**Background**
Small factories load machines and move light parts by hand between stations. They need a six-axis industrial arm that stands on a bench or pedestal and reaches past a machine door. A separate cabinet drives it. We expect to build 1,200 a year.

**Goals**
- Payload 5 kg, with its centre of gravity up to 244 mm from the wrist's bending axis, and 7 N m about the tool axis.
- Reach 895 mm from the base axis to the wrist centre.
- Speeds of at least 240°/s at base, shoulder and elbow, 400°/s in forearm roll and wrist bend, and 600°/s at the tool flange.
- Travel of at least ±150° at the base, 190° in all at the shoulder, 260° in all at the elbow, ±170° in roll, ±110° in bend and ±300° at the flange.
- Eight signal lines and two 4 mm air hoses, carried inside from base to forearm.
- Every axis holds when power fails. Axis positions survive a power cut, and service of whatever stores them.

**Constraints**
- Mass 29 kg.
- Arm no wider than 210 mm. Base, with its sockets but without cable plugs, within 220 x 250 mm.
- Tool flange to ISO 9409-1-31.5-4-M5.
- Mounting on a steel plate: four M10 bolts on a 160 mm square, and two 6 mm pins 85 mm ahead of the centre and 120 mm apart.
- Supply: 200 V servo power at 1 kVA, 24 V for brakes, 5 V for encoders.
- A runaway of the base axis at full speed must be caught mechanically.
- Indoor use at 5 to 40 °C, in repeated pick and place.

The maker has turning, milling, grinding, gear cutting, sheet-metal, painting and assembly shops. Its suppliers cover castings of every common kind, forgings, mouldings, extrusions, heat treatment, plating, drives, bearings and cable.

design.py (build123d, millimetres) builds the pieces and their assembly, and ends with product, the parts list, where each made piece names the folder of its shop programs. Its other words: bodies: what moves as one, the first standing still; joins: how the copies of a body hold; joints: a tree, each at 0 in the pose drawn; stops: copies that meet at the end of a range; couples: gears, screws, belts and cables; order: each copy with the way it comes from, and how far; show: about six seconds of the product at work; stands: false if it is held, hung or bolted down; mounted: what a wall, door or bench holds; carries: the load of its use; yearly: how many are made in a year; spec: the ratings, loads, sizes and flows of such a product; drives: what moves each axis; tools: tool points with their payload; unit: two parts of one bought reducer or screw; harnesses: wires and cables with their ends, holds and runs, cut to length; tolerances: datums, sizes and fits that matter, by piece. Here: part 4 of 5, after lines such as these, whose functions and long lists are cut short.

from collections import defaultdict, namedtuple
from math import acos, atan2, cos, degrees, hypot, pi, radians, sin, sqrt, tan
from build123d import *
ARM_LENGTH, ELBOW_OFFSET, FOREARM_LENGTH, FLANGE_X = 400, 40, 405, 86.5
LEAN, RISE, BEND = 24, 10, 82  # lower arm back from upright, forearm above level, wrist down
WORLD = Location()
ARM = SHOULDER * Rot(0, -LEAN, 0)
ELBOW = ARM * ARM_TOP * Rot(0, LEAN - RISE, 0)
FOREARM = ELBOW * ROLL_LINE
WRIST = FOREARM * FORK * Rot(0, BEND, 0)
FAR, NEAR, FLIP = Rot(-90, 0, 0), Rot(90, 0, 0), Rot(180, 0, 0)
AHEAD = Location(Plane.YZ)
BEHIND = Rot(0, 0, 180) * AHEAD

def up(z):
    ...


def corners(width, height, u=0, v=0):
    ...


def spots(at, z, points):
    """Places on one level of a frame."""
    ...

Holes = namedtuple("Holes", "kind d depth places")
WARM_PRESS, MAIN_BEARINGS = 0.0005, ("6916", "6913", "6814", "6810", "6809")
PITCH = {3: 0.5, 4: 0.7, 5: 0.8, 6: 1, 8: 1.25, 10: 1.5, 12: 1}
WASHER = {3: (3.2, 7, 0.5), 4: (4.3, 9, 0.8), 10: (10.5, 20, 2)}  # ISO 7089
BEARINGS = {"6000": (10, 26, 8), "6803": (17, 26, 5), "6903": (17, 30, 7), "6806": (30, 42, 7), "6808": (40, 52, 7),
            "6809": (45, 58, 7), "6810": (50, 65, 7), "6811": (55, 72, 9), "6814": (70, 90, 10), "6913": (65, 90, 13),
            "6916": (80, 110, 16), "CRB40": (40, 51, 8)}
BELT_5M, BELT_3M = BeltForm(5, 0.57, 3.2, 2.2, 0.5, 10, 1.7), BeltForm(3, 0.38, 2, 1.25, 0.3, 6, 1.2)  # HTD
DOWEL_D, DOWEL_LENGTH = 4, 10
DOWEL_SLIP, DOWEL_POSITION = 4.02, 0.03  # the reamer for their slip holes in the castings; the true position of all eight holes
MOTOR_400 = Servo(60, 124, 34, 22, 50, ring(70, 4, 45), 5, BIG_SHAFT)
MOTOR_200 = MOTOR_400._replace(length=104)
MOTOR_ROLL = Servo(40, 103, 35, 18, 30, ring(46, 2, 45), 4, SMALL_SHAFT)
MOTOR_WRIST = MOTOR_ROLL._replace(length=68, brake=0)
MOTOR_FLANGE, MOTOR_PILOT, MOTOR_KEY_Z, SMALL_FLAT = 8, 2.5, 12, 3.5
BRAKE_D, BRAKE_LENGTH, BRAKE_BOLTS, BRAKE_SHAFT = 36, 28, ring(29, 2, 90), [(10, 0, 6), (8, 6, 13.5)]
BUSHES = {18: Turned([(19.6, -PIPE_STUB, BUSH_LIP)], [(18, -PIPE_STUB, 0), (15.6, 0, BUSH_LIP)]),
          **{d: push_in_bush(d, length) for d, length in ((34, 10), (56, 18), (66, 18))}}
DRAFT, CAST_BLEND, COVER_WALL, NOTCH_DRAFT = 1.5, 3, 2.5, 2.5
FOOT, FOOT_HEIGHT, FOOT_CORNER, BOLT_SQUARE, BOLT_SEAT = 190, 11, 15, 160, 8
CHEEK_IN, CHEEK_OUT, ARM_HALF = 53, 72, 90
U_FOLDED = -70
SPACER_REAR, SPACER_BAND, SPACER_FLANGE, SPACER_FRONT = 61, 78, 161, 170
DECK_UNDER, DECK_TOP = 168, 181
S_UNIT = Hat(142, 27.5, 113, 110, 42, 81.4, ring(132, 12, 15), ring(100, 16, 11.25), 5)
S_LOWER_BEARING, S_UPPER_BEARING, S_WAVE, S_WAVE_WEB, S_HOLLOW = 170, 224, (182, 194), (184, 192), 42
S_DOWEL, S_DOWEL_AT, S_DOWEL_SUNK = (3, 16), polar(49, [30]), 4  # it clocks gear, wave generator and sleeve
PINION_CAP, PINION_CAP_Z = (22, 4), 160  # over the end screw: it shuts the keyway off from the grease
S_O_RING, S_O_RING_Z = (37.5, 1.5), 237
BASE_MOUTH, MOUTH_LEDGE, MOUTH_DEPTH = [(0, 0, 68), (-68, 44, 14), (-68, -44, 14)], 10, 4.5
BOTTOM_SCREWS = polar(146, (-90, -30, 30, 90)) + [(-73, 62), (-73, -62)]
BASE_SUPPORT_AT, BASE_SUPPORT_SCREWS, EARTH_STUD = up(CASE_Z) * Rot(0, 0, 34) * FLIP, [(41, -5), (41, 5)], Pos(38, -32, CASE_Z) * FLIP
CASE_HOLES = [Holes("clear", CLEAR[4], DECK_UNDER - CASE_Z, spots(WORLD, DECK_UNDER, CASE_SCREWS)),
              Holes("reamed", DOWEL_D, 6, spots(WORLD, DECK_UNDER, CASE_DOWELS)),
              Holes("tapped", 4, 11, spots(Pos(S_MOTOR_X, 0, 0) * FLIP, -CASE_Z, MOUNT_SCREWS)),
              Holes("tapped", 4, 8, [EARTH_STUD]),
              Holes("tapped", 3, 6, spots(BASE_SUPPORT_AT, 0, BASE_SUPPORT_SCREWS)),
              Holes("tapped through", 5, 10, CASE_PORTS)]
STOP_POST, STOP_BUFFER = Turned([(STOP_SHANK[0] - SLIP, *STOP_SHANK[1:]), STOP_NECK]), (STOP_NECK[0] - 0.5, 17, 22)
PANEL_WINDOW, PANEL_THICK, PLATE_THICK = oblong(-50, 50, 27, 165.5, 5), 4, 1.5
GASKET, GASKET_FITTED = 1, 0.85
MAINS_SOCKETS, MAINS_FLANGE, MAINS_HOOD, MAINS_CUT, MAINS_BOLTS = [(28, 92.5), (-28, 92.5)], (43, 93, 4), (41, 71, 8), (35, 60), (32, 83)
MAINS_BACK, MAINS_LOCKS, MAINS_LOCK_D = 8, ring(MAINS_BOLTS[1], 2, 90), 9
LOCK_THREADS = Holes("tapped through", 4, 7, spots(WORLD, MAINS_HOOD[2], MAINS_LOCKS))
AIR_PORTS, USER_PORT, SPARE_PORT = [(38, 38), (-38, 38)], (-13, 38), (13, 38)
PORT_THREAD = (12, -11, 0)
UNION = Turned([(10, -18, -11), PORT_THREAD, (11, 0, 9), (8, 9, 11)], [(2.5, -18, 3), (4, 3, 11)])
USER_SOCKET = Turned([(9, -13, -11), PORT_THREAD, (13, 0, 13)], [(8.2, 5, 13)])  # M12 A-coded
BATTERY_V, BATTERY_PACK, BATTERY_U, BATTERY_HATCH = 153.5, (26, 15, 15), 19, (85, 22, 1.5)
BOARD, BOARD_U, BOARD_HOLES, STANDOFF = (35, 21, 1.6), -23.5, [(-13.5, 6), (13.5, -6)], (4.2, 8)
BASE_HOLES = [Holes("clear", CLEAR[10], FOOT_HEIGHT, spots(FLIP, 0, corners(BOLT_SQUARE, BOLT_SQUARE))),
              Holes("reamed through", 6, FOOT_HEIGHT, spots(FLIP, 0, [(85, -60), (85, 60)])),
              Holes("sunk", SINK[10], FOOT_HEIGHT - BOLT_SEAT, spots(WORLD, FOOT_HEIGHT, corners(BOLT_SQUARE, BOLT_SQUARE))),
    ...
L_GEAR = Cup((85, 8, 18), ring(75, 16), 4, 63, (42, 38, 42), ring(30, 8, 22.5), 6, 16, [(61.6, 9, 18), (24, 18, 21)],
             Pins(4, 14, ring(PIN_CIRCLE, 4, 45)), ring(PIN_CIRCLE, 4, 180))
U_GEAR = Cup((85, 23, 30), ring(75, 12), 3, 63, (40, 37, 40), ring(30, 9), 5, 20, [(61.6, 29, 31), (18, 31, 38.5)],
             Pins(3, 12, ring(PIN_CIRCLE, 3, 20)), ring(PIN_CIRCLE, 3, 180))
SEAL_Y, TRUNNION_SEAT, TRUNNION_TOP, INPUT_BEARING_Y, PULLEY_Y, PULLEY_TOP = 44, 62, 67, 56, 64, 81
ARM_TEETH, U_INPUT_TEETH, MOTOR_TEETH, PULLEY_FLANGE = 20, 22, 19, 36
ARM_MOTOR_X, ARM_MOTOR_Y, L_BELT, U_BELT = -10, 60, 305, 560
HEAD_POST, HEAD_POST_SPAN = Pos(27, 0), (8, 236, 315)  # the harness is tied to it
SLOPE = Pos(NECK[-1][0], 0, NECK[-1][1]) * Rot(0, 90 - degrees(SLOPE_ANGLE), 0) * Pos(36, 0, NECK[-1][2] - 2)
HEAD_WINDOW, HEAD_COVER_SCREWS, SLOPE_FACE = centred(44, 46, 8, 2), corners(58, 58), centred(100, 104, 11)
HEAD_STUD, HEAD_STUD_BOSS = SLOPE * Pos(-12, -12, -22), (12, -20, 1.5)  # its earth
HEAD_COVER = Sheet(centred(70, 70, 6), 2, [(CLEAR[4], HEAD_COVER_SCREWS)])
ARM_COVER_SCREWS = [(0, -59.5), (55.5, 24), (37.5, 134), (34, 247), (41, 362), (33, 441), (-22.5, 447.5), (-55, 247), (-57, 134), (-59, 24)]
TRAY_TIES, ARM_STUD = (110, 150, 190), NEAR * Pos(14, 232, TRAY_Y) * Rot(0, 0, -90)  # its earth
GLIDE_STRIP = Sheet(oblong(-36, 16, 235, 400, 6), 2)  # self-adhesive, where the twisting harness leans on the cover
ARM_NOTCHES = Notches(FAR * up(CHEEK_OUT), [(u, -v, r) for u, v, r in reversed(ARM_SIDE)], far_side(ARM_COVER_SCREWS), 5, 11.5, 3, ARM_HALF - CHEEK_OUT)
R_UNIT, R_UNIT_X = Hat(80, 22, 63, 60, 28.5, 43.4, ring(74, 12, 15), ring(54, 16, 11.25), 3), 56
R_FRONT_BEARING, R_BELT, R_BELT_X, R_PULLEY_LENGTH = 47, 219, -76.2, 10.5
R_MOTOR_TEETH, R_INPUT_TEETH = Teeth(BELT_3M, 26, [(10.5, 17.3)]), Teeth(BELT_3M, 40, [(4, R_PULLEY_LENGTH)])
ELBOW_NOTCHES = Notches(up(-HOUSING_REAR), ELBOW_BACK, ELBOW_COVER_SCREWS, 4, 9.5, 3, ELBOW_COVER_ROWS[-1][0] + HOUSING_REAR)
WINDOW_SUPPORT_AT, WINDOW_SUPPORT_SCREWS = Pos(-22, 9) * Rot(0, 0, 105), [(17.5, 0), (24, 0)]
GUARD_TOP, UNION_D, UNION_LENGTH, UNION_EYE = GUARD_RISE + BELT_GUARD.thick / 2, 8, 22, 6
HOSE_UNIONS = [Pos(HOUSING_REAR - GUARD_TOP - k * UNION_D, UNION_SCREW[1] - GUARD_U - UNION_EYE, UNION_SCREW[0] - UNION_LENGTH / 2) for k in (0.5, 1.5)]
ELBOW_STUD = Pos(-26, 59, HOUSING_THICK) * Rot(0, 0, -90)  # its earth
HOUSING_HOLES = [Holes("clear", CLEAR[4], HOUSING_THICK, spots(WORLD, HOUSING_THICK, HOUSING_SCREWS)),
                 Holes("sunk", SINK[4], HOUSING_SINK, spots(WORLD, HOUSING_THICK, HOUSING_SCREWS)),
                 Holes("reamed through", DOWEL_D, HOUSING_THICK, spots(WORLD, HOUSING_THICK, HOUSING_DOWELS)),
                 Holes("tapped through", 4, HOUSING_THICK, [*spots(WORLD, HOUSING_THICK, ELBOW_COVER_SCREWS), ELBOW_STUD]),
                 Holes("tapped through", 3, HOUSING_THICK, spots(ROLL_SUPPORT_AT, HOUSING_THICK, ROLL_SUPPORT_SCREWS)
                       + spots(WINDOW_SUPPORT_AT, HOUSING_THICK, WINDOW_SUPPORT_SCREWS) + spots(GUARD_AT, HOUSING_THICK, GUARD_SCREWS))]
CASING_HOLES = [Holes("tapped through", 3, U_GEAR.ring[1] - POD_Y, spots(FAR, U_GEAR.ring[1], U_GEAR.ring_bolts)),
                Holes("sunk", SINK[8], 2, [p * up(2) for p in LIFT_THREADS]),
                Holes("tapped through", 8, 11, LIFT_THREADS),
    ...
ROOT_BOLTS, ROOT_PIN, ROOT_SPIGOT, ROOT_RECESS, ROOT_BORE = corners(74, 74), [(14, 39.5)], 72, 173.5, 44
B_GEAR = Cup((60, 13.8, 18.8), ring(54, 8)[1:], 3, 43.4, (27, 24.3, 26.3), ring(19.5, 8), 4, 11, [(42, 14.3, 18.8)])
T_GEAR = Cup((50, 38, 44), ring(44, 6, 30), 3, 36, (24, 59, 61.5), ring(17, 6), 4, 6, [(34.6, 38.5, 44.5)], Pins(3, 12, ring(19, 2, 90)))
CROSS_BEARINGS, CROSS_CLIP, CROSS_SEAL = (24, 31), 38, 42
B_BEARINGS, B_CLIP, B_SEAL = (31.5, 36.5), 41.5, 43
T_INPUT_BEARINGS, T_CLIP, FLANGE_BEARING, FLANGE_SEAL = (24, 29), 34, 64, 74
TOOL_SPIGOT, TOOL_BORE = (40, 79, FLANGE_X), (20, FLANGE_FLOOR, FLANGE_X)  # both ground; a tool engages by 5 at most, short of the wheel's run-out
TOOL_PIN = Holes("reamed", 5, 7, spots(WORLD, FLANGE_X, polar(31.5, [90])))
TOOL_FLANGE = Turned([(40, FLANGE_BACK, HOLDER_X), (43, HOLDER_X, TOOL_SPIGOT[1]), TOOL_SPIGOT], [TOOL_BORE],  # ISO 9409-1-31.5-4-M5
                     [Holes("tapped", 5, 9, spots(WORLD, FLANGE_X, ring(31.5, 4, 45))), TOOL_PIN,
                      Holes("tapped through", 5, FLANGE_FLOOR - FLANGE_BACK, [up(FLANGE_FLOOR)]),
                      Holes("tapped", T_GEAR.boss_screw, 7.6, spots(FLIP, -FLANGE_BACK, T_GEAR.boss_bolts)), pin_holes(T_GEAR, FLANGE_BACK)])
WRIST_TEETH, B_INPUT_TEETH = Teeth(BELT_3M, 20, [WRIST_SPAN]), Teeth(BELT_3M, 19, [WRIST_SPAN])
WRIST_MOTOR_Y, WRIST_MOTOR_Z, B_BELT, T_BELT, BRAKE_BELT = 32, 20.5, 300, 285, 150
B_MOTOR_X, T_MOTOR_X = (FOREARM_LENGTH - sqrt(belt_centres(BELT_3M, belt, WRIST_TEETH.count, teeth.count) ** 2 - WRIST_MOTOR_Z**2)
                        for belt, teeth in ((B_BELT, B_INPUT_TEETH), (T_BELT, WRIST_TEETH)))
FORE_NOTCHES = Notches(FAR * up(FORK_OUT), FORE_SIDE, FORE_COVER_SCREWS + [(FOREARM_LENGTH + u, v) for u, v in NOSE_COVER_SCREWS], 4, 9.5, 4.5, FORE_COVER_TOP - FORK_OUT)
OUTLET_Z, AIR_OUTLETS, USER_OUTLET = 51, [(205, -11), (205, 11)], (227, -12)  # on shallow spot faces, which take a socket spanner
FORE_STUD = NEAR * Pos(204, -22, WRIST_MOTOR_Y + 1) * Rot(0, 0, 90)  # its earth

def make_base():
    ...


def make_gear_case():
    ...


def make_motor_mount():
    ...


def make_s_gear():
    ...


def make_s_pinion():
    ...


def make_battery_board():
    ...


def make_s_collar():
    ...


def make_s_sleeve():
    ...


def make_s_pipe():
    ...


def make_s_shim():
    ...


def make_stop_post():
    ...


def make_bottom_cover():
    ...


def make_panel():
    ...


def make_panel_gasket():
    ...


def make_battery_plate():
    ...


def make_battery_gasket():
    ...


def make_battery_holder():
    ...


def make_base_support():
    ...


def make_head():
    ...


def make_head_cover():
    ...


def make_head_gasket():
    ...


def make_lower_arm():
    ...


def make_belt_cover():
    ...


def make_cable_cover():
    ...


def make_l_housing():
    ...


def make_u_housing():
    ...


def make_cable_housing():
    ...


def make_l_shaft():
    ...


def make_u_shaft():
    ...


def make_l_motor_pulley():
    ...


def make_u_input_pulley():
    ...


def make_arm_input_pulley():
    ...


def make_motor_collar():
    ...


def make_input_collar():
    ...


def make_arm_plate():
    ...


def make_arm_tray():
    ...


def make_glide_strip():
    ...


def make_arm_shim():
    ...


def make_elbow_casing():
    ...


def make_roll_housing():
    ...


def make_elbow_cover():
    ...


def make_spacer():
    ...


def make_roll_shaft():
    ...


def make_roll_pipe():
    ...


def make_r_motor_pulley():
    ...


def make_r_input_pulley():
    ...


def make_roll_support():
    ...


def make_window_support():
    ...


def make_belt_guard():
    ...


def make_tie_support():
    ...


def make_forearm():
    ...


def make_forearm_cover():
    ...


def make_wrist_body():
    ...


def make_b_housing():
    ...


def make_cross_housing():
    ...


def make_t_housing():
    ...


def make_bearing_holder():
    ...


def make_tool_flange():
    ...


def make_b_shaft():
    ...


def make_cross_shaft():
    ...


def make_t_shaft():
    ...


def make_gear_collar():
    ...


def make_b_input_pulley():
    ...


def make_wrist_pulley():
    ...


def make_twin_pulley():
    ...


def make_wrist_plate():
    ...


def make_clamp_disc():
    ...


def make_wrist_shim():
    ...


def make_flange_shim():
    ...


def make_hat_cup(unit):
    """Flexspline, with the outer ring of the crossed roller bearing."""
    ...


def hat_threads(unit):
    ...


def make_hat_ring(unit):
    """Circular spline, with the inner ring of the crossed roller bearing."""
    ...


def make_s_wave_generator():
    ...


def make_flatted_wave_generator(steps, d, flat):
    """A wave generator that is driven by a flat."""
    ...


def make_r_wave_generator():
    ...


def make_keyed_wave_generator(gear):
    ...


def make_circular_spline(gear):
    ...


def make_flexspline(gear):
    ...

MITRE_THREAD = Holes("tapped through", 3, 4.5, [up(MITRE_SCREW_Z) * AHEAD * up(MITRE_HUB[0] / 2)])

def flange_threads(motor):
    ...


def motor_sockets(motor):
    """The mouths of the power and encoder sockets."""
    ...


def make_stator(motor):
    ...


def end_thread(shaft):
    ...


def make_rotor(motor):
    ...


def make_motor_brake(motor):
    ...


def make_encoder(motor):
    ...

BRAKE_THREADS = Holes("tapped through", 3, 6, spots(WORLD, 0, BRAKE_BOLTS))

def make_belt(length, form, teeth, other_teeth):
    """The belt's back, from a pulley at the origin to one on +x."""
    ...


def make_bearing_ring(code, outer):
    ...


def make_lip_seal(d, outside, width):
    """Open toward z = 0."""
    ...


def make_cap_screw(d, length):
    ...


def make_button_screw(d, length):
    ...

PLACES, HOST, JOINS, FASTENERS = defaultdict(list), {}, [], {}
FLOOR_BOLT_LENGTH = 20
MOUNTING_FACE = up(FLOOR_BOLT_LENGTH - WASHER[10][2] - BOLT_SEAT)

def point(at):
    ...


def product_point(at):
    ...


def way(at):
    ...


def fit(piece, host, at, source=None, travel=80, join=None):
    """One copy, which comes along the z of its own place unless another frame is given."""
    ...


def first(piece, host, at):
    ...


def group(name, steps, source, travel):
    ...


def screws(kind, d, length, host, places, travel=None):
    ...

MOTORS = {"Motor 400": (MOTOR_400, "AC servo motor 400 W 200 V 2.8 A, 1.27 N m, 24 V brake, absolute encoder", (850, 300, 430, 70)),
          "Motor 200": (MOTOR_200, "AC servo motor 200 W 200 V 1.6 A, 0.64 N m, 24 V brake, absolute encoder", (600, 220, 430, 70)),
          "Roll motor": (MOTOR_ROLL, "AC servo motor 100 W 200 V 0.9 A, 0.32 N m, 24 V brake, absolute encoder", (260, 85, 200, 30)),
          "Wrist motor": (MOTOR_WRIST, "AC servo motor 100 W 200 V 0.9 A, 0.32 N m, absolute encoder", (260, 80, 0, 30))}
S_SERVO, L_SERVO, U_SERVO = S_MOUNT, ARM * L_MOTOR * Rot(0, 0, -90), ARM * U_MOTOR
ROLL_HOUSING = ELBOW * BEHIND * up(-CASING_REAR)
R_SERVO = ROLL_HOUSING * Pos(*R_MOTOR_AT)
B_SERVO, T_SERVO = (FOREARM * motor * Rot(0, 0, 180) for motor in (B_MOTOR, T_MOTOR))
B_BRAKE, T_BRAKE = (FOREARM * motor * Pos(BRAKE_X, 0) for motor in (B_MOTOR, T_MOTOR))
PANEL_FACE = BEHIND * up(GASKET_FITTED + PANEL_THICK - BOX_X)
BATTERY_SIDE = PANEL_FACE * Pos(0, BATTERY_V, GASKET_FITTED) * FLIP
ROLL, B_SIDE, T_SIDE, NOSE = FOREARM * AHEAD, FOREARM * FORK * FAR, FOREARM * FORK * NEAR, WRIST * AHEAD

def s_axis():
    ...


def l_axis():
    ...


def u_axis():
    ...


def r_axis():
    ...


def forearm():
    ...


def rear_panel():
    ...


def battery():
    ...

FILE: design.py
def covers():
    def seats(frame, notches):
        return spots(frame * notches.at, notches.seat, notches.points)

    return [
        fit("Bottom cover", "base", up(MOUTH_DEPTH) * FLIP),
        screws("Button screw", 4, 10, "base", spots(FLIP, PLATE_THICK - MOUTH_DEPTH, BOTTOM_SCREWS)),
        fit("Head gasket", "head", SLOPE, travel=20),
        fit("Head cover", "head", SLOPE * up(GASKET_FITTED), travel=20),
        screws("Button screw", 4, 10, "head", spots(SLOPE, GASKET_FITTED + HEAD_COVER.thick, HEAD_COVER_SCREWS)),
        fit("Belt cover", "arm", ARM, ARM * FAR),
        screws("Button screw", 5, 10, "arm", seats(ARM, ARM_NOTCHES), 30),
        *group("cable cover", [
            first("Cable cover", "arm", ARM),
            fit("Glide strip", "Cable cover-1", ARM * NEAR * up(ARM_HALF - COVER_WALL - GLIDE_STRIP.thick), ARM * FAR, 30, "glue")], ARM * NEAR, 80),
        screws("Button screw", 5, 10, "arm", spots(ARM * NEAR, CHEEK_OUT + ARM_NOTCHES.seat, ARM_COVER_SCREWS), 30),
        fit("Elbow cover", "elbow", ELBOW * BEHIND),
        screws("Button screw", 4, 10, "elbow", seats(ELBOW * BEHIND, ELBOW_NOTCHES), 60),
        *(step for frame in (FOREARM, FOREARM * FLIP) for step in (
            fit("Forearm cover", "forearm", frame, frame * FAR),
            screws("Button screw", 4, 10, "forearm", seats(frame, FORE_NOTCHES), 30)))]

def floor_bolts():
    return [step for at in spots(WORLD, BOLT_SEAT, corners(BOLT_SQUARE, BOLT_SQUARE))
            for step in (fit("Washer M10", "base", at), screws("Floor bolt", 10, FLOOR_BOLT_LENGTH, "base", [at * up(WASHER[10][2])], 80))]


ORDER = [*s_axis(), *l_axis(), *u_axis(), *r_axis(),
         *group("forearm", forearm(), ROLL, 40),
         *(screws("Screw", 6, 20, "forearm", [at]) for at in spots(ROLL * FLIP, -SPACER_FLANGE, ROOT_BOLTS)),
         *rear_panel(), *battery(), *covers(), *floor_bolts()]
FLOOR_BOLTS = [name for name in HOST if name.startswith("Floor bolt")]
JOINS.append(["S pipe-1", "Head-1", "press"])


def body_of(name):
    return body_of(HOST[name]) if name in HOST else name


def placed(piece, solid):
    return [MOUNTING_FACE * at * solid for at in PLACES[piece]]


# ================================================================ wiring
# The cabinet holds the six amplifiers, the brake outputs and the two-channel stop circuit, which drops the 200 V and the 24 V.
# Rails: 200 V three-phase from each amplifier and 24 V 1.5 A for the brakes, by the power socket;
#        5 V 0.9 A for the encoders, by the signal socket; 3.6 V 0.1 mA from the battery, by its board.
# Each motor has U, V and W, twisted together, and earth from its own amplifier: S and L 2.8 A (8.5 peak), U 1.6 A (5.8), R, B and T 0.9 A (2.8).
# Each brake has a pair from its own output, 0.25 A. Each encoder has a pair from the battery, and a screened cable with two twisted pairs,
# 5 V and data, to its input on the axis board. The screen joins the encoder's frame ground to the cabinet's.
# Base, head, lower arm, elbow and forearm have an earth stud each, with a 0.75 mm2 wire of its own: 0.05 ohm at the farthest.
# Eight user lines and two air hoses run from the rear panel to the top of the forearm. Every end unplugs or unscrews.
SERVOS = {"S": ("Motor 400 encoder-1", MOTOR_400, S_SERVO, "AWG22", 2.8), "L": ("Motor 400 encoder-2", MOTOR_400, L_SERVO, "AWG22", 2.8),
          "U": ("Motor 200 encoder-1", MOTOR_200, U_SERVO, "AWG22", 1.6), "R": ("Roll motor stator-1", MOTOR_ROLL, R_SERVO, "AWG26", 0.9),
          "B": ("Wrist motor encoder-1", MOTOR_WRIST, B_SERVO, "AWG26", 0.9), "T": ("Wrist motor encoder-2", MOTOR_WRIST, T_SERVO, "AWG26", 0.9)}
STUDS = {"head": (HEAD_STUD, 37), "base": (EARTH_STUD * Rot(0, 0, 180), 43), "arm": (ARM * ARM_STUD, 38),
         "elbow": (ROLL_HOUSING * ELBOW_STUD, 39), "forearm": (FOREARM * FORE_STUD, 40)}  # place, pin of the power socket
USER_PLUGS = {"in": ("base", Pos(-78, 52, 54) * AHEAD), "out": ("forearm", FOREARM * Pos(232, -39, 26) * BEHIND)}  # inline, behind each user socket
# The arm's harness and the wrist's are made up and tested on the bench, and meet under the elbow cover. Parted there, they let R's belt off.
# The wrist's goes back through the R pipe with its crimped contacts bare, and gets its three elbow housings after that.
ELBOW_PLUGS = {"elbow power": (Pos(-89.5, -4, -8), "Micro-Fit 2x7", "A"), "elbow signal": (Pos(-107.5, -13, -6), "Micro-Fit 2x7", "B"),
               "elbow user": (Pos(-98.5, -2, -8), "Micro-Fit 2x4", "C")}
ELBOW_EARTH, ENCODER_PINS = "elbow power.13", (1, 2, 5, 6, 7)


def led(frame, *points):
    return [product_point(frame * Pos(*p)) for p in points]


def end(on, by, at, **more):
    return {"on": on, "by": by, "at": product_point(at), "out": way(at), "row": way(at * AHEAD), **more}


def hold(frame, at, along, tie=None):
    return {"at": product_point(frame * Pos(*at)), "along": way(frame * Location(Plane((0, 0, 0), z_dir=along))), **({"tie": tie} if tie else {})}


def behind_panel(port, depth):
    return PANEL_FACE * Pos(*port, depth) * FLIP


def under_outlet(port, depth):
    return FOREARM * Pos(*port, OUTLET_Z + depth) * FLIP


def inline(body, at, mates, plug="Micro-Fit 2x4", key="C"):
    return {"body": body, "by": plug, "at": product_point(at), "out": way(at), "row": way(at * FAR), "mates": mates, "keyed": f"housing key {key}"}


def motor_ends(axes):
    return {f"{axis} {name}": end(on, f"Micro-Fit 2x{poles}", at * mouth, keyed=f"housing key {key}")
            for axis, (on, motor, at, _, _) in SERVOS.items() if axis in axes
            for name, mouth, poles, key in zip(("motor", "encoder"), motor_sockets(motor), (3, 4), "AB")}


def earth_ends(links):
    return {f"{link} earth": end(f"Earth screw M4x6-{n}", "ring M4", at * AHEAD, row=way(at)) for n, (link, (at, _)) in enumerate(STUDS.items(), 1) if link in links}


def elbow_ends(other, turn, mouth, **housings):
    """One side of the plug pairs and hose unions under the elbow cover."""
    return ({name: inline("elbow", ELBOW * at * turn, f"{other}.{name}", plug, key) | housings for name, (at, plug, key) in ELBOW_PLUGS.items()}
            | {f"elbow air {n}": end(f"Hose union-{n}", "fitting", ELBOW * at * up(mouth) * turn) for n, at in enumerate(HOSE_UNIONS, 1)})


def arm_ends():
    ends = {"battery": {"board": "Battery board-1", "ref": "J3"}, "user in": inline(*USER_PLUGS["in"], "User lead in.plug")}
    for n, name in enumerate(("power", "signal")):
        ends[name] = end("Panel-1", "heavy-duty 43", behind_panel(MAINS_SOCKETS[n], -MAINS_BACK), drawn=f"Panel socket-{n + 1}", amps=10, mm2=1.5, keyed="coding pins")
        ends[f"air in {n + 1}"] = end(f"Air union-{n + 3}", "fitting", behind_panel(AIR_PORTS[n], UNION.outside[0][1]))
    return ends | earth_ends(STUDS.keys() - {"forearm"}) | motor_ends("SLUR") | elbow_ends("Wrist", FLIP, 0)


def wrist_ends():
    ends = {"user out": inline(*USER_PLUGS["out"], "User lead out.plug")}
    for n, (axis, at) in enumerate((("B", B_BRAKE), ("T", T_BRAKE))):
        ends[f"{axis} brake"] = end(f"Brake body-{n + 1}", "JST XH 2", at * up(-BRAKE_LENGTH) * FLIP * Rot(0, 0, 90))
        ends[f"air out {n + 1}"] = end(f"Air union-{n + 1}", "fitting", under_outlet(AIR_OUTLETS[n], UNION.outside[0][1]))
    return elbow_ends("Arm", WORLD, UNION_LENGTH, fitted_in_place=True) | ends | earth_ends({"forearm"}) | motor_ends("BT")


def user_lines(start, finish):
    return [[f"USER{n}", f"{start}.{n}", f"{finish}.{n}", "AWG28 grey PTFE flex", 0.5] for n in range(1, 9)]


def hoses(start, finish):
    return [{"kind": "PU air hose", "d": 4, "from": f"{start} {n}", "to": f"{finish} {n}"} for n in (1, 2)]


def earth_wire(start, finish):
    return ["PE", start, finish, "0.75 mm2 green-yellow PTFE flex"]


def pins(plug, before, count):
    return [f"{plug}.{before + n}" for n in range(1, count + 1)]


# Where an axis's wires end: the pins of U, V, W, earth, brake and backup; the plug of its encoder cable, and the pins of that cable's cores.
def at_panel(axis):
    k = list(SERVOS).index(axis)
    return pins("power", 6 * k, 6) + pins("battery", 2 * k, 2), "signal", [*(6 * k + n for n in ENCODER_PINS[:-1]), 37 + k]


def at_elbow(axis):
    k = "BT".index(axis)
    return pins("elbow power", 6 * k, 6) + pins("elbow signal", 7 * k + 2, 2), "elbow signal", [7 * k + n for n in ENCODER_PINS]


def at_motor(axis):
    brake = pins(f"{axis} motor", 4, 2) if SERVOS[axis][1].brake else pins(f"{axis} brake", 0, 2)
    return pins(f"{axis} motor", 0, 4) + brake + pins(f"{axis} encoder", 2, 2), f"{axis} encoder", ENCODER_PINS


def servo_wires(axis, start, finish):
    size, amps = SERVOS[axis][3:]
    kinds = [(f"{axis}_U", f"{size} red", amps), (f"{axis}_V", f"{size} white", amps), (f"{axis}_W", f"{size} blue", amps), ("PE", f"{size} green-yellow", 0),
             (f"{axis}_BRAKE", "AWG26 yellow", 0.25), ("BRAKE_0V", "AWG26 violet", 0.25), ("BACKUP", "AWG28 orange", 0.001), ("GND", "AWG28 brown", 0.001)]
    return [[net, a, b, f"{kind} PTFE flex", load] for (net, kind, load), a, b in zip(kinds, start(axis)[0], finish(axis)[0])]


def encoder_cable(axis, start, finish):
    """The fifth core is the screen's drain."""
    (_, source, source_pins), (_, target, target_pins) = start(axis), finish(axis)
    cores = [("+5V", "red", 0.15), ("0V", "black", 0.15), (f"{axis}_DATA+", "blue", 0.02), (f"{axis}_DATA-", "white", 0.02), ("SCREEN", "grey", 0)]
    return {"kind": "5x0.13 screened twisted torsion cable", "d": 3, "from": source, "to": target,
            "cores": [[net, str(a), str(b), colour, load] for (net, colour, load), a, b in zip(cores, source_pins, target_pins)]}


def wired(spans, wires, cables):
    return {"wires": wires + [wire for span in spans for wire in servo_wires(*span)], "cables": cables + [encoder_cable(*span) for span in spans]}


def arm_wires():
    earths = [earth_wire(f"power.{pin}", ELBOW_EARTH if link == "forearm" else f"{link} earth.1") for link, (_, pin) in STUDS.items()]
    return wired([(axis, at_panel, at_elbow if axis in "BT" else at_motor) for axis in SERVOS], earths + user_lines("user in", "elbow user"), hoses("air in", "elbow air"))


def wrist_wires():
    return wired([(axis, at_elbow, at_motor) for axis in "BT"], [earth_wire(ELBOW_EARTH, "forearm earth.1"), *user_lines("elbow user", "user out")], hoses("elbow air", "air out"))


def user_lead(name, harness, socket, at, length, points):
    """The lead that comes potted into a user socket."""
    body, plug = USER_PLUGS[name]
    return {"name": f"User lead {name}", "after": "@panel", "runs": [["socket", length, *points, "plug"]], "wires": user_lines("socket", "plug"),
            "ends": {"socket": end(socket, "lead", at, pitch=1), "plug": inline(body, plug * FLIP, f"{harness}.user {name}") | {"fitted_in_place": True}}}


def sleeved(*via):
    return {"via": list(via), "cover": "braid"}


# The harness is tied on both sides of S, L, U and R, with the joint at mid-range. Between the ties it runs in a loose braid through the joint's bushes
HOLDS = {"near fork": hold(WORLD, (-36, -56, 68), (1, -0.1, 0.5)),
         "far fork": hold(WORLD, (-36, 56, 68), (1, 0.1, 0.5)),
         "base": hold(BASE_SUPPORT_AT, (65.5, 0, 63), (0, 0, 1), "Base support-1"),
         "head": hold(HEAD_POST, (-7.3, -9.6, 276), (0.27, -0.18, 1), "Head-1"),
         "tray foot": hold(ARM, (ARM_MOTOR_X, -76, TRAY_TIES[0]), (0, 0, 1), "Arm tray-1"),
         "lower tray": hold(ARM, (ARM_MOTOR_X, -76, TRAY_TIES[1]), (0, 0, 1), "Arm tray-1"),
         "upper tray": hold(ARM, (ARM_MOTOR_X, -75, TRAY_TIES[2]), (0, 0, 1), "Arm tray-1"),
         "window": hold(ROLL_HOUSING * WINDOW_SUPPORT_AT, (-0.5, 0, 4), (0, 0.65, 1), "Window support-1"),
         "elbow fork": hold(ELBOW, (-100, 23, -18), (0, -0.3, -1))}
WRIST_HOLDS = {"pipe": hold(ELBOW, (-86.5, 0, ELBOW_OFFSET), (1, 0, 0), "Roll support-1"),
               "root": hold(FOREARM, (180, 0, 0), (1, 0, 0), "Tie support-1"),
               "B fork": hold(FOREARM, (222, -16, 8), (1, -0.3, 0.3)),
               "T fork": hold(FOREARM, (228, 16, -10), (1, 0.3, -0.3))}
RUNS = [["power", 90, *led(WORLD, (-88, -42, 86), (-62, -53, 68)), "near fork"],
        ["signal", 90, *led(WORLD, (-88, 42, 86), (-62, 53, 68)), "far fork"],
        ["air in 1", 75, *led(WORLD, (-70, -45, 46)), "near fork"],
        ["air in 2", 80, *led(WORLD, (-70, 42, 42)), "far fork"],
        ["user in", 39, "far fork"],
        ["battery", 145, *led(WORLD, (-90, 45, 146), (-70, 54, 125), (-72, 56, 100), (-62, 57, 72)), "far fork"],
        ["base earth", 105, *led(WORLD, (12, -38, 128), (-6, -50, 94)), "near fork"],
        sleeved("near fork", 220, *led(WORLD, (10, -58, 90), (48, -38, 112), (64, -4, 122), (60, 26, 113)), "base"),
        sleeved("far fork", 150, *led(WORLD, (-6, 62, 95), (20, 58, 118), (46, 43, 112)), "base"),
        ["S motor", 125, *led(WORLD, (-20, -15, 20), (-6, -38, 34), (-8, -55, 64)), "near fork"],
        ["S encoder", 130, *led(WORLD, (-18, 14, 20), (-2, 40, 34), (-4, 56, 62)), "far fork"],
        sleeved("base", 435, *led(WORLD, (44, 42, 42), (16, 26, 22), (10, -12, 22), (34, -32, 44), (34, -12, 80), (8, 0, 118), (0, 0, 170), (0, -2, 230)), "head"),
        ["head", 75, *led(WORLD, (18, -16, 291), (0, -20, 284)), "head earth"],
        sleeved("head", 400, *led(WORLD, (36, -14, 302), (50, -15, 338), (84, -16, 368), (118, -20, 342), (101, -36, 318), (74, -54, 321)), *led(ARM, (-20, -76, 26), (-12, -77, 70)), "tray foot"),
        sleeved("tray foot", 40, "lower tray", 40, "upper tray"),
        ["lower tray", 110, *led(ARM, (-20, -74, 174), (-34, -62, 172), (-26, -53, 145)), "L motor"],
        ["lower tray", 135, *led(ARM, (0, -75, 178), (20, -62, 174), (14, -56, 146)), "L encoder"],
        ["lower tray", 104, *led(ARM, (0, -76, 180), (18, -62, 182), (25, -42, 168)), "U motor"],
        ["lower tray", 120, *led(ARM, (-2, -76, 184), (16, -62, 193), (25, -42, 182)), "U encoder"],
        ["lower tray", 80, *led(ARM, (6, -72, 192)), "arm earth"],
        sleeved("upper tray", 355, *led(ARM, (-10, -76, 260), (-18, -77, 330), (-30, -78, 395), (-4, -75, 426), (21, -63, 405), (4, -49, 382), (-14, -34, 398)),
                *led(ELBOW, (-16, -14, 14), (-38, 6, 13)), "window"),
        ["window", 125, *led(ELBOW, (-84, 30, 20), (-101, 14, 8), (-86, 15, -12)), "R encoder"],
        ["window", 90, *led(ELBOW, (-84, 32, 0), (-88, 26, -22)), "R motor"],
        ["window", 65, *led(ELBOW, (-78, 31, 14), (-76, 28, 32)), "elbow earth"],
        sleeved("window", 60, *led(ELBOW, (-82, 29, 8), (-96, 27, -3)), "elbow fork"),
        ["elbow fork", 47, *led(ELBOW, (-93, 8, -32)), "elbow power"],
        ["elbow fork", 58, *led(ELBOW, (-105, 5, -36)), "elbow signal"],
        ["elbow fork", 45, *led(ELBOW, (-99, 9, -31)), "elbow user"],
        ["elbow fork", 73, *led(ELBOW, (-96, 10, -37), (-91, -10, -39)), "elbow air 1"],
        ["elbow fork", 71, *led(ELBOW, (-100, 10, -37), (-99, -10, -39)), "elbow air 2"]]
WRIST_RUNS = [["elbow power", 55, *led(ELBOW, (-102, -2, 27)), "pipe"],
              ["elbow signal", 55, *led(ELBOW, (-106, -6, 28)), "pipe"],
              ["elbow user", 55, *led(ELBOW, (-103, 3, 27)), "pipe"],
              ["elbow air 1", 62, *led(ELBOW, (-96, -22, 22), (-104, -10, 36)), "pipe"],
              ["elbow air 2", 59, *led(ELBOW, (-104, -16, 28)), "pipe"],
              sleeved("pipe", 420, *led(FOREARM, (0, 0, 0), (80, 0, 0), (100, 0, 0), (117, -14, -14), (124, -28, 8), (132, 0, 30), (140, 27, 8), (153, 12, -12)), "root"),
              ["root", 51, *led(FOREARM, (197, -7, 10)), "air out 1"],
              ["root", 51, *led(FOREARM, (197, 7, 10)), "air out 2"],
              ["root", 75, *led(FOREARM, (198, -10, 10), (208, -32, 24)), "user out"],
              ["root", 80, *led(FOREARM, (197, -10, 10), (202, -28, 17), (204, -37, 6)), "forearm earth"],
              ["root", 49, "B fork"],
              ["root", 55, "T fork"],
              *([f"{axis} fork", length, f"{axis} {name}"] for axis in "BT" for name, length in (("motor", 55), ("encoder", 53), ("brake", 33)))]
BATTERY_LEAD = BATTERY_SIDE * Pos(BATTERY_U - 8, BATTERY_PACK[1] / 2, 11.5) * FAR
HARNESSES = [{"name": "Arm", "after": "@panel", "ends": arm_ends(), "holds": HOLDS, "runs": RUNS, **arm_wires()},
             {"name": "Wrist", "after": "@panel", "ends": wrist_ends(), "holds": WRIST_HOLDS, "runs": WRIST_RUNS, **wrist_wires()},
             user_lead("in", "Arm", "User socket-2", behind_panel(USER_PORT, USER_SOCKET.outside[0][1]), 55, led(WORLD, (-93, 22, 43), (-96, 42, 53))),
             user_lead("out", "Wrist", "User socket-1", under_outlet(USER_OUTLET, USER_SOCKET.outside[0][1]), 55, led(FOREARM, (234, -14, 28), (250, -26, 27))),
             {"name": "Battery lead", "after": "Battery holder-1",
              "ends": {"pack": end("Battery-1", "lead", BATTERY_LEAD, pitch=1.2), "board": {"board": "Battery board-1", "ref": "J1"}},
              "runs": [["pack", 45, *led(BATTERY_SIDE, (6, 10, 20), (-10, 8, 24)), "board"]],
              "wires": [["PACK1", "pack.1", "board.1", "AWG28 red", 0.001], ["GND", "pack.2", "board.2", "AWG28 black", 0.001]]}]


# ================================================================ the parts list
WHITE, BLACK_STEEL = "#f0f0ec paint", "blackened steel"
MADE = [
    ("aluminium A356", WHITE, ["Base", "Head", "Lower arm", "Elbow casing", "Spacer", "Forearm", "Wrist body"]),  # hardened to T6
    ("aluminium A380", WHITE, ["Belt cover", "Cable cover", "Elbow cover", "Forearm cover"]),
    ("aluminium 6061-T6", WHITE, ["Roll housing", "T housing"]),
    ("structural steel S355", WHITE, ["Stop post"]),
    ("aluminium 6061-T6", "aluminium", ["Gear case", "Motor mount", "L housing", "U housing", "Cable housing", "Cross housing",
                                        "Arm input pulley", "R motor pulley", "R input pulley", "Wrist pulley", "Twin pulley"]),
    ("aluminium 6061-T6", "black anodised aluminium", ["L motor pulley", "U input pulley", "B input pulley"]),  # dyed, to tell them from their like with 20 teeth
    ("alloy steel 42CrMo4", "steel", ["S gear", "S pinion"]),
    ("aluminium 7075-T6", "aluminium", ["S sleeve", "S pipe", "Roll shaft", "Roll pipe", "B housing"]),
    ("steel C45", "steel", ["S collar", "L shaft", "U shaft", "B shaft", "Cross shaft", "T shaft", "Gear collar", "Clamp disc"]),
    ("steel C45", "#3d3620 paint", ["Bearing holder", "Tool flange"]),
    ("aluminium 5052-H32", WHITE, ["Panel", "Battery plate", "Bottom cover", "Head cover"]),
    ("aluminium 5052-H32", "aluminium", ["Arm plate", "Wrist plate"]),
    ("steel DC01", "zinc steel", ["Motor collar", "Input collar", "Belt guard"]),
    ("mild steel S235", "zinc steel", ["Base support", "Arm tray", "Roll support", "Window support", "Tie support"]),
    ("PET", "white plastic", ["Battery holder", "Glide strip"]),
    ("rubber NBR", "black rubber", ["Panel gasket", "Battery gasket", "Head gasket"]),
    ("FR4", "green plastic", ["Battery board"]),
    ("stainless steel 304", "steel", ["S shim", "Arm shim", "Wrist shim", "Flange shim"])]
# The reducers have the rings, bolt circles, lengths and ratings of the catalogues, with hubs and bosses to order
REDUCERS = {"S": ("hollow strain wave reducer with crossed roller bearing, size 32, 50:1, 140 N m mean, 281 peak", (1300, 1200, 240)),  # grams of cup, ring, generator
            "L": ("high-torque strain wave reducer set, size 25, 120:1, 140 N m mean, 217 peak", (70, 205, 150)),
            "U": ("flat strain wave reducer set, size 25, 100:1, 75 N m mean, 110 peak", (45, 120, 75)),
            "R": ("hollow strain wave reducer with crossed roller bearing, size 17, 50:1, 26 N m mean, 34 peak", (290, 240, 46)),
            "B": ("flat strain wave reducer set, size 17, 80:1, 19 N m mean, 29 peak", (17, 46, 37)),
            "T": ("high-torque strain wave reducer set, size 14, 50:1, 9 N m mean, 23 peak", (22, 40, 35))}
BELTS = {L_BELT: (BELT_5M, MOTOR_TEETH, ARM_TEETH), U_BELT: (BELT_5M, MOTOR_TEETH, U_INPUT_TEETH), R_BELT: (BELT_3M, R_INPUT_TEETH.count, R_MOTOR_TEETH.count),
         B_BELT: (BELT_3M, WRIST_TEETH.count, B_INPUT_TEETH.count), **dict.fromkeys((T_BELT, BRAKE_BELT), (BELT_3M, WRIST_TEETH.count, WRIST_TEETH.count))}
FAST_SEALS = ("25x35x6", "13x20x5", "30x37x4", "20x26x3", "20x30x4")
STANDARDS = {"Screw": ("ISO4762", BLACK_STEEL), "Floor bolt": ("ISO4762", BLACK_STEEL), "Button screw": ("ISO7380", "zinc steel"),
             "Plug": ("ISO7380", BLACK_STEEL), "Brass plug": ("ISO7380", "brass"), "Earth screw": ("ISO7380", "brass"), "Set screw": ("ISO4026", BLACK_STEEL)}


def threads(holes, male=False):
    return [{"male": male, "d": holes.d, "pitch": PITCH[holes.d], "from": point(at), "to": point(at * up(-holes.depth))} for at in holes.places]


def bought(name, finish, grams, material="steel", **more):
    return {"bought": name, "finish": finish, "material": material, "grams": grams, **more}


def parts_list():
    pieces = {name: {"folder": name.lower().replace(" ", "_"), "material": material, "finish": finish} for material, finish, names in MADE for name in names}
    for axis, (name, grams) in REDUCERS.items():
        for part, weight in zip(("flexspline", "circular spline", "wave generator"), grams):
            pieces[f"{axis} {part}"] = bought(name, "steel", weight)
    for axis, holes in (("S", hat_threads(S_UNIT)), ("R", hat_threads(R_UNIT))):
        pieces[f"{axis} circular spline"]["threads"] = threads(holes)
    for kind, (motor, name, (stator, rotor, brake, encoder)) in MOTORS.items():
        pieces[f"{kind} stator"] = bought(name, "black paint", stator, threads=threads(flange_threads(motor)))
        pieces[f"{kind} rotor"] = bought(name, "steel", rotor, threads=threads(end_thread(motor.shaft)))
        pieces[f"{kind} encoder"] = bought(name, "dark red plastic", encoder, "PBT-GF30")
        if brake:
            pieces[f"{kind} brake"] = bought(name, "dark grey paint", brake)
    for code, (d, outside, width) in BEARINGS.items():
        name = f"{'special crossed roller' if code == 'CRB40' else 'sealed ball'} bearing {code}{' C3' * (code in MAIN_BEARINGS)}, {d}x{outside}x{width}"
        for part, share in (("inner", 1.7), ("outer", 2.5)):  # mg for each mm of width and of the squared diameters' difference
            pieces[f"Bearing {code} {part}"] = bought(name, "steel", round(share * width * (outside**2 - d**2) / 1000))
    for piece in (p for p in PLACES if p.startswith("Seal ")):
        pieces[piece] = {"bought": f"radial lip seal {piece[5:]}", "finish": "black rubber", "material": "rubber FKM" if piece[5:] in FAST_SEALS else "rubber NBR"}
    for length, (form, _, _) in BELTS.items():
        pieces[f"Belt {length}"] = {"bought": f"toothed belt HTD {length}-{form.pitch}M-{form.width}", "finish": "black rubber", "material": "rubber CR"}
    for d in BUSHES:
        pieces[f"Cable bush {d}"] = {"bought": f"nylon cable bush for a seat of {d}", "finish": "black plastic", "material": "PA6"}
    for d, length, _ in (L_GEAR.pins, U_GEAR.pins):
        pieces[f"Cup dowel {d}"] = {"bought": f"hardened dowel pin {d}x{length}, p6", "finish": "steel", "material": "bearing steel 100Cr6"}
    for piece, (kind, d, length) in FASTENERS.items():
        pieces[piece] = {"bought": f"{STANDARDS[kind][0]} M{d}x{length}", "finish": STANDARDS[kind][1]}
    pieces["Battery holder"]["flexible"] = True
    port_thread = threads(Holes("tapped", 12, -PORT_THREAD[1], [WORLD]), male=True)
    brake = "spring-applied holding brake 24 V 6 W, 0.3 N m, with shaft"
    return pieces | {
        "Brake body": bought(brake, "dark grey paint", 120, threads=threads(BRAKE_THREADS)),
        "Brake rotor": bought(brake, "steel", 25, threads=threads(end_thread(BRAKE_SHAFT))),
        "Mitre gear": bought("mitre gear, module 1, 20 teeth, hardened and lapped", BLACK_STEEL, 16, threads=threads(MITRE_THREAD)),
        "V ring": {"bought": "V-ring seal 150 L, for seats of 145 to 155", "finish": "black rubber", "material": "rubber NBR"},
        "Sealing cap": {"bought": "rubber-cased sealing cap {}x{}".format(*PINION_CAP), "finish": "black rubber", "material": "rubber NBR"},
        "O ring": {"bought": "ORING {}x{}".format(*S_O_RING), "material": "rubber NBR"},
        "Stop buffer": {"bought": "rubber buffer sleeve {}x{}x{}".format(*STOP_BUFFER), "finish": "light grey rubber", "material": "rubber NBR"},
        "Circlip 26": bought("spiral circlip without lugs, for bore 26", BLACK_STEEL, 2, "spring steel", flexible=True),
        "Circlip 30": bought("spiral circlip without lugs, for bore 30", BLACK_STEEL, 2, "spring steel", flexible=True),
        "Shaft clip 10": bought("circlip DIN 471 10x1", BLACK_STEEL, 0.4, "spring steel", flexible=True),
        "Shaft clip 28": bought("circlip DIN 471 28x1.5", BLACK_STEEL, 3, "spring steel", flexible=True),
        "Key": bought("parallel key DIN 6885 A 3x3x8", "steel", 0.5),
        "Small key": bought("parallel key DIN 6885 A 2x2x6", "steel", 0.2),
        "Dowel": {"bought": f"ISO2338 {DOWEL_D}x{DOWEL_LENGTH}"},
        "Stack dowel": {"bought": "ISO2338 {}x{}".format(*S_DOWEL)},
        "Washer M3": {"bought": "ISO7089 M3"},
        "Washer M4": {"bought": "ISO7089 M4"},
        "Washer M10": {"bought": "ISO7089 M10"},
        "End washer M3": bought("shaft end washer 3.2x12x1", "zinc steel", 1),
        "End washer M5": bought("shaft end washer 5.5x18x2", "zinc steel", 4),
        "Standoff": {"bought": f"STANDOFF M3x{STANDOFF[1]}"},
        "Panel socket": bought("low heavy-duty panel socket with two M4 jackscrew posts, 42 poles and earth, 250 V 10 A", "grey paint", 140, "aluminium",
                               threads=threads(LOCK_THREADS)),
        "Air union": bought("bulkhead push-in union for 4 mm hose, M12x1", "nickel", 14, "brass", threads=port_thread),
        "Hose union": bought("straight push-in union for 4 mm hose, with a fixing eye", "black plastic", 2, "PBT-GF30"),
        "User socket": bought("M12 panel socket with leads, 8 poles, 30 V 2 A", "nickel", 12, "brass", threads=port_thread),
        "Blank plug": bought("blanking plug M12x1", "black plastic", 2, "PA6", threads=port_thread),
        "Port nut": {"bought": "ISO4035 M12x1"},
        "Nut M3": {"bought": "ISO4032 M3"},
        "Battery": bought("lithium backup battery pack 3.6 V 1 Ah, not rechargeable, with fuse, lead and plug", "purple plastic", 11, "plastic")}


# ================================================================ axes and drives
# Beyond 135 degrees of S, over the connector box, the controller ends L at 146.
AXES = {"S": ("base", "head", up(DECK_TOP + 25), (-170, 170), 0),
        "L": ("head", "arm", ARM * FAR, (-65, 150), -LEAN),
        "U": ("arm", "elbow", ELBOW * NEAR, (U_FOLDED, 220), RISE - LEAN),
        "R": ("elbow", "forearm", ROLL * up(R_UNIT_X + 12), (-190, 190), 0),
        "B": ("forearm", "wrist", WRIST * NEAR, (-125, 125), -BEND),
        "T": ("wrist", "flange", NOSE * up(FLANGE_BEARING + 4), (-360, 360), 0)}
SPINNERS = {"S input": ("base", up(S_LOWER_BEARING + 4)), "S rotor": ("base", S_SERVO),
            "L input": ("arm", ARM * FAR * up(INPUT_BEARING_Y + 4)), "L rotor": ("arm", L_SERVO),
            "U input": ("arm", ELBOW * FAR * up(INPUT_BEARING_Y + 4)), "U rotor": ("arm", U_SERVO),
            "R input": ("elbow", ROLL * up(R_FRONT_BEARING + 3)), "R rotor": ("elbow", R_SERVO),
            "B input": ("forearm", B_SIDE * up(B_BEARINGS[1])), "B rotor": ("forearm", B_SERVO), "B brake disc": ("forearm", B_BRAKE),
            "T input": ("wrist", NOSE * up(T_INPUT_BEARINGS[1])), "cross shaft": ("wrist", T_SIDE * up(CROSS_BEARINGS[1])),
            "T rotor": ("forearm", T_SERVO), "T brake disc": ("forearm", T_BRAKE)}
# Turns of each wave generator for one of its axis, and the part that the moving link carries.
WAVE_TURNS = {"S": (-50, "flexspline"), "L": (-121, "flexspline"), "U": (-101, "circular spline"),
              "R": (51, "circular spline"), "B": (-81, "circular spline"), "T": (-50, "flexspline")}
# Motor, rated and peak N m at the joint, degrees a second. The whole ratios are 125, 127, 117, 78, 77 and 50, so no motor passes 6000 rpm.
# Each torque is at most the lesser of motor x ratio x 0.75 and the reducer's limit for mean or peak torque; the amplifiers limit the peaks.
# R, B and T lose 0.03 N m of the motor's torque in their seals. The rated load asks 118 of L, 49 of U, 12.4 of R and B, and 6.9 of T.
DRIVES = {"S": ("Motor 400", 1, 119, 281, 270), "L": ("Motor 400", 2, 121, 217, 280), "U": ("Motor 200", 1, 55, 110, 300),
          "R": ("Roll motor", 1, 17, 34, 450), "B": ("Wrist motor", 1, 16.5, 29, 450), "T": ("Wrist motor", 2, 9, 18, 720)}
PAYLOAD_KG, PAYLOAD_REACH = 5, 244  # from the wrist centre
BELT_DRIVES = [("L rotor", "L input", "L motor pulley-1", "Arm input pulley-1", f"Belt {L_BELT}-1"),
               ("U rotor", "U input", "L motor pulley-2", "U input pulley-1", f"Belt {U_BELT}-1"),
               ("R rotor", "R input", "R motor pulley-1", "R input pulley-1", f"Belt {R_BELT}-1"),
               ("B rotor", "B input", "Twin pulley-1", "B input pulley-1", f"Belt {B_BELT}-1"),
               ("T rotor", "cross shaft", "Twin pulley-2", "Wrist pulley-3", f"Belt {T_BELT}-1"),
               ("B brake disc", "B rotor", "Wrist pulley-1", "Twin pulley-1", f"Belt {BRAKE_BELT}-1"),
               ("T brake disc", "T rotor", "Wrist pulley-2", "Twin pulley-2", f"Belt {BRAKE_BELT}-2")]

DOWEL_PAIRS = {"Base": BASE_HOLES, "Gear case": CASE_HOLES, "Elbow casing": CASING_HOLES, "Roll housing": HOUSING_HOLES}


def dowel_tolerances(patterns):
    return {"features": [{"at": point(at * up(-holes.depth / 2)), "position": DOWEL_POSITION}
                         for holes in patterns if holes.kind.startswith("reamed") and holes.d in (DOWEL_D, DOWEL_SLIP) for at in holes.places]}


def flange_tolerances():
    """The three fits that locate a tool. The datums are the flange's back and its bearing seat."""
    fits = ((Pos(TOOL_SPIGOT[0] / 2, 0, FLANGE_X), "h6"), (Pos(TOOL_BORE[0] / 2, 0, FLANGE_X), "H6"), (TOOL_PIN.places[0], "H7"))
    seat, back, shoulder = TOOL_FLANGE.outside[0]
    datums = Pos(seat / 3, 0, back), Pos(seat / 2, 0, (back + shoulder) / 2)
    return {"datums": [point(at) for at in datums], "features": [{"at": point(at * up(-TOOL_PIN.depth / 2)), "size": size} for at, size in fits]}


if __name__ == "__main__":
    assembly = Compound(children=[
        *placed("Base", make_base()),  # Base
        *placed("Head", make_head()),  # Head
        *placed("Lower arm", make_lower_arm()),  # Lower arm
        *placed("Elbow casing", make_elbow_casing()),  # Elbow casing
        *placed("Spacer", make_spacer()),  # Spacer
        *placed("Forearm", make_forearm()),  # Forearm
        *placed("Wrist body", make_wrist_body()),  # Wrist body
        *placed("Belt cover", make_belt_cover()),  # Belt cover
        *placed("Cable cover", make_cable_cover()),  # Cable cover
        *placed("Elbow cover", make_elbow_cover()),  # Elbow cover
        *placed("Forearm cover", make_forearm_cover()),  # Forearm cover
        *placed("Roll housing", make_roll_housing()),  # Roll housing
        *placed("T housing", make_t_housing()),  # T housing
        *placed("Stop post", make_stop_post()),  # Stop post
        *placed("Gear case", make_gear_case()),  # Gear case
        *placed("Motor mount", make_motor_mount()),  # Motor mount
        *placed("L housing", make_l_housing()),  # L housing
        *placed("U housing", make_u_housing()),  # U housing
        *placed("Cable housing", make_cable_housing()),  # Cable housing
        *placed("B housing", make_b_housing()),  # B housing

        *placed("Cross housing", make_cross_housing()),  # Cross housing
        *placed("L motor pulley", make_l_motor_pulley()),  # L motor pulley
        *placed("U input pulley", make_u_input_pulley()),  # U input pulley
        *placed("Arm input pulley", make_arm_input_pulley()),  # Arm input pulley
        *placed("R motor pulley", make_r_motor_pulley()),  # R motor pulley
        *placed("R input pulley", make_r_input_pulley()),  # R input pulley
        *placed("B input pulley", make_b_input_pulley()),  # B input pulley
        *placed("Wrist pulley", make_wrist_pulley()),  # Wrist pulley
        *placed("Twin pulley", make_twin_pulley()),  # Twin pulley
        *placed("S gear", make_s_gear()),  # S gear
        *placed("S pinion", make_s_pinion()),  # S pinion
        *placed("S sleeve", make_s_sleeve()),  # S sleeve
        *placed("S pipe", make_s_pipe()),  # S pipe
        *placed("Roll shaft", make_roll_shaft()),  # Roll shaft
        *placed("Roll pipe", make_roll_pipe()),  # Roll pipe
        *placed("S collar", make_s_collar()),  # S collar
        *placed("L shaft", make_l_shaft()),  # L shaft
        *placed("U shaft", make_u_shaft()),  # U shaft
        *placed("B shaft", make_b_shaft()),  # B shaft
        *placed("Cross shaft", make_cross_shaft()),  # Cross shaft
        *placed("T shaft", make_t_shaft()),  # T shaft
        *placed("Gear collar", make_gear_collar()),  # Gear collar
        *placed("Bearing holder", make_bearing_holder()),  # Bearing holder
        *placed("Tool flange", make_tool_flange()),  # Tool flange
        *placed("Panel", make_panel()),  # Panel
        *placed("Battery plate", make_battery_plate()),  # Battery plate
        *placed("Bottom cover", make_bottom_cover()),  # Bottom cover
        *placed("Head cover", make_head_cover()),  # Head cover
        *placed("Arm plate", make_arm_plate()),  # Arm plate
        *placed("Wrist plate", make_wrist_plate()),  # Wrist plate
        *placed("Motor collar", make_motor_collar()),  # Motor collar
        *placed("Input collar", make_input_collar()),  # Input collar
        *placed("Clamp disc", make_clamp_disc()),  # Clamp disc
        *placed("Base support", make_base_support()),  # Base support
        *placed("Arm tray", make_arm_tray()),  # Arm tray
        *placed("Roll support", make_roll_support()),  # Roll support
        *placed("Window support", make_window_support()),  # Window support
        *placed("Tie support", make_tie_support()),  # Tie support
        *placed("Belt guard", make_belt_guard()),  # Belt guard
        *placed("Arm shim", make_arm_shim()),  # Arm shim
        *placed("Wrist shim", make_wrist_shim()),  # Wrist shim
        *placed("S shim", make_s_shim()),  # S shim
        *placed("Flange shim", make_flange_shim()),  # Flange shim
        *placed("Battery holder", make_battery_holder()),  # Battery holder
        *placed("Glide strip", make_glide_strip()),  # Glide strip
        *placed("Panel gasket", make_panel_gasket()),  # Panel gasket
        *placed("Battery gasket", make_battery_gasket()),  # Battery gasket
        *placed("Head gasket", make_head_gasket()),  # Head gasket
        *placed("Battery board", make_battery_board()),  # Battery board
        *placed("S flexspline", make_hat_cup(S_UNIT)),  # S flexspline
        *placed("S circular spline", make_hat_ring(S_UNIT)),  # S circular spline
        *placed("S wave generator", make_s_wave_generator()),  # S wave generator
        *placed("L flexspline", make_flexspline(L_GEAR)),  # L flexspline
        *placed("L circular spline", make_circular_spline(L_GEAR)),  # L circular spline
        *placed("L wave generator", make_keyed_wave_generator(L_GEAR)),  # L wave generator
        *placed("U flexspline", make_flexspline(U_GEAR)),  # U flexspline
        *placed("U circular spline", make_circular_spline(U_GEAR)),  # U circular spline
        *placed("U wave generator", make_keyed_wave_generator(U_GEAR)),  # U wave generator
        *placed("R flexspline", make_hat_cup(R_UNIT)),  # R flexspline
        *placed("R circular spline", make_hat_ring(R_UNIT)),  # R circular spline
        *placed("R wave generator", make_r_wave_generator()),  # R wave generator
        *placed("B flexspline", make_flexspline(B_GEAR)),  # B flexspline
        *placed("B circular spline", make_circular_spline(B_GEAR)),  # B circular spline
        *placed("B wave generator", make_flatted_wave_generator(B_GEAR.wave, 8, SMALL_FLAT)),  # B wave generator
        *placed("T flexspline", make_flexspline(T_GEAR)),  # T flexspline
        *placed("T circular spline", make_circular_spline(T_GEAR)),  # T circular spline
        *placed("T wave generator", make_flatted_wave_generator(T_GEAR.wave, 8, SMALL_FLAT)),  # T wave generator
        *placed("Motor 400 stator", make_stator(MOTOR_400)),  # Motor 400 stator
        *placed("Motor 400 rotor", make_rotor(MOTOR_400)),  # Motor 400 rotor
        *placed("Motor 400 encoder", make_encoder(MOTOR_400)),  # Motor 400 encoder
        *placed("Motor 400 brake", make_motor_brake(MOTOR_400)),  # Motor 400 brake
        *placed("Motor 200 stator", make_stator(MOTOR_200)),  # Motor 200 stator
        *placed("Motor 200 rotor", make_rotor(MOTOR_200)),  # Motor 200 rotor
        *placed("Motor 200 encoder", make_encoder(MOTOR_200)),  # Motor 200 encoder
        *placed("Motor 200 brake", make_motor_brake(MOTOR_200)),  # Motor 200 brake
        *placed("Roll motor stator", make_stator(MOTOR_ROLL)),  # Roll motor stator
        *placed("Roll motor rotor", make_rotor(MOTOR_ROLL)),  # Roll motor rotor
        *placed("Roll motor encoder", make_encoder(MOTOR_ROLL)),  # Roll motor encoder
        *placed("Roll motor brake", make_motor_brake(MOTOR_ROLL)),  # Roll motor brake
        *placed("Wrist motor stator", make_stator(MOTOR_WRIST)),  # Wrist motor stator
        *placed("Wrist motor rotor", make_rotor(MOTOR_WRIST)),  # Wrist motor rotor
        *placed("Wrist motor encoder", make_encoder(MOTOR_WRIST)),  # Wrist motor encoder
        *placed("Bearing 6000 inner", make_bearing_ring("6000", outer=False)),  # Bearing 6000 inner
        *placed("Bearing 6000 outer", make_bearing_ring("6000", outer=True)),  # Bearing 6000 outer
        *placed("Bearing 6803 inner", make_bearing_ring("6803", outer=False)),  # Bearing 6803 inner
        *placed("Bearing 6803 outer", make_bearing_ring("6803", outer=True)),  # Bearing 6803 outer
        *placed("Bearing 6903 inner", make_bearing_ring("6903", outer=False)),  # Bearing 6903 inner
        *placed("Bearing 6903 outer", make_bearing_ring("6903", outer=True)),  # Bearing 6903 outer
        *placed("Bearing 6806 inner", make_bearing_ring("6806", outer=False)),  # Bearing 6806 inner
        *placed("Bearing 6806 outer", make_bearing_ring("6806", outer=True)),  # Bearing 6806 outer
        *placed("Bearing 6808 inner", make_bearing_ring("6808", outer=False)),  # Bearing 6808 inner
        *placed("Bearing 6808 outer", make_bearing_ring("6808", outer=True)),  # Bearing 6808 outer
        *placed("Bearing 6809 inner", make_bearing_ring("6809", outer=False)),  # Bearing 6809 inner
        *placed("Bearing 6809 outer", make_bearing_ring("6809", outer=True)),  # Bearing 6809 outer
        *placed("Bearing 6810 inner", make_bearing_ring("6810", outer=False)),  # Bearing 6810 inner
        *placed("Bearing 6810 outer", make_bearing_ring("6810", outer=True)),  # Bearing 6810 outer
        *placed("Bearing 6811 inner", make_bearing_ring("6811", outer=False)),  # Bearing 6811 inner
        *placed("Bearing 6811 outer", make_bearing_ring("6811", outer=True)),  # Bearing 6811 outer
        *placed("Bearing 6814 inner", make_bearing_ring("6814", outer=False)),  # Bearing 6814 inner
        *placed("Bearing 6814 outer", make_bearing_ring("6814", outer=True)),  # Bearing 6814 outer
        *placed("Bearing 6913 inner", make_bearing_ring("6913", outer=False)),  # Bearing 6913 inner
        *placed("Bearing 6913 outer", make_bearing_ring("6913", outer=True)),  # Bearing 6913 outer
        *placed("Bearing 6916 inner", make_bearing_ring("6916", outer=False)),  # Bearing 6916 inner
        *placed("Bearing 6916 outer", make_bearing_ring("6916", outer=True)),  # Bearing 6916 outer
        *placed("Bearing CRB40 inner", make_bearing_ring("CRB40", outer=False)),  # Bearing CRB40 inner
        *placed("Bearing CRB40 outer", make_bearing_ring("CRB40", outer=True)),  # Bearing CRB40 outer
        *placed("Seal 40x52x8", make_lip_seal(40, 52, 8)),  # Seal 40x52x8
        *placed("Seal 25x35x6", make_lip_seal(25, 35, 6)),  # Seal 25x35x6
        *placed("Seal 90x110x7", make_lip_seal(90, 110, 7)),  # Seal 90x110x7
        *placed("Seal 75x100x7", make_lip_seal(75, 100, 7)),  # Seal 75x100x7
        *placed("Seal 43x50x4", make_lip_seal(43, 50, 4)),  # Seal 43x50x4
        *placed("Seal 56x66x5", make_lip_seal(56, 66, 5)),  # Seal 56x66x5
        *placed("Seal 20x30x4", make_lip_seal(20, 30, 4)),  # Seal 20x30x4
        *placed("Seal 20x26x3", make_lip_seal(20, 26, 3)),  # Seal 20x26x3
        *placed("Seal 13x20x5", make_lip_seal(13, 20, 5)),  # Seal 13x20x5
        *placed("Seal 30x37x4", make_lip_seal(30, 37, 4)),  # Seal 30x37x4
        *placed("Belt 305", make_belt(L_BELT, *BELTS[L_BELT])),  # Belt 305
        *placed("Belt 560", make_belt(U_BELT, *BELTS[U_BELT])),  # Belt 560
        *placed("Belt 219", make_belt(R_BELT, *BELTS[R_BELT])),  # Belt 219
        *placed("Belt 300", make_belt(B_BELT, *BELTS[B_BELT])),  # Belt 300
        *placed("Belt 285", make_belt(T_BELT, *BELTS[T_BELT])),  # Belt 285
        *placed("Belt 150", make_belt(BRAKE_BELT, *BELTS[BRAKE_BELT])),  # Belt 150
        *placed("Plug M5x6", make_button_screw(5, 6)),  # Plug M5x6
        *placed("Earth screw M4x6", make_button_screw(4, 6)),  # Earth screw M4x6
        *placed("Screw M5x40", make_cap_screw(5, 40)),  # Screw M5x40
        *placed("Screw M5x30", make_cap_screw(5, 30)),  # Screw M5x30
        *placed("Screw M3x45", make_cap_screw(3, 45)),  # Screw M3x45
        *placed("Button screw M3x8", make_button_screw(3, 8)),  # Button screw M3x8
        *placed("Screw M4x35", make_cap_screw(4, 35)),  # Screw M4x35
        *placed("Screw M5x12", make_cap_screw(5, 12)),  # Screw M5x12
        *placed("Screw M5x16", make_cap_screw(5, 16)),  # Screw M5x16
        *placed("Screw M4x20", make_cap_screw(4, 20)),  # Screw M4x20
        *placed("Screw M4x16", make_cap_screw(4, 16)),  # Screw M4x16
        *placed("Plug M3x4", make_button_screw(3, 4)),  # Plug M3x4
        *placed("Screw M6x12", make_cap_screw(6, 12)),  # Screw M6x12
        *placed("Button screw M4x10", make_button_screw(4, 10)),  # Button screw M4x10
        *placed("Screw M4x12", make_cap_screw(4, 12)),  # Screw M4x12
        *placed("Button screw M5x10", make_button_screw(5, 10)),  # Button screw M5x10
        *placed("Screw M3x14", make_cap_screw(3, 14)),  # Screw M3x14
        *placed("Screw M5x10", make_cap_screw(5, 10)),  # Screw M5x10
        *placed("Button screw M4x8", make_button_screw(4, 8)),  # Button screw M4x8
        *placed("Screw M3x30", make_cap_screw(3, 30)),  # Screw M3x30
        *placed("Button screw M3x6", make_button_screw(3, 6)),  # Button screw M3x6
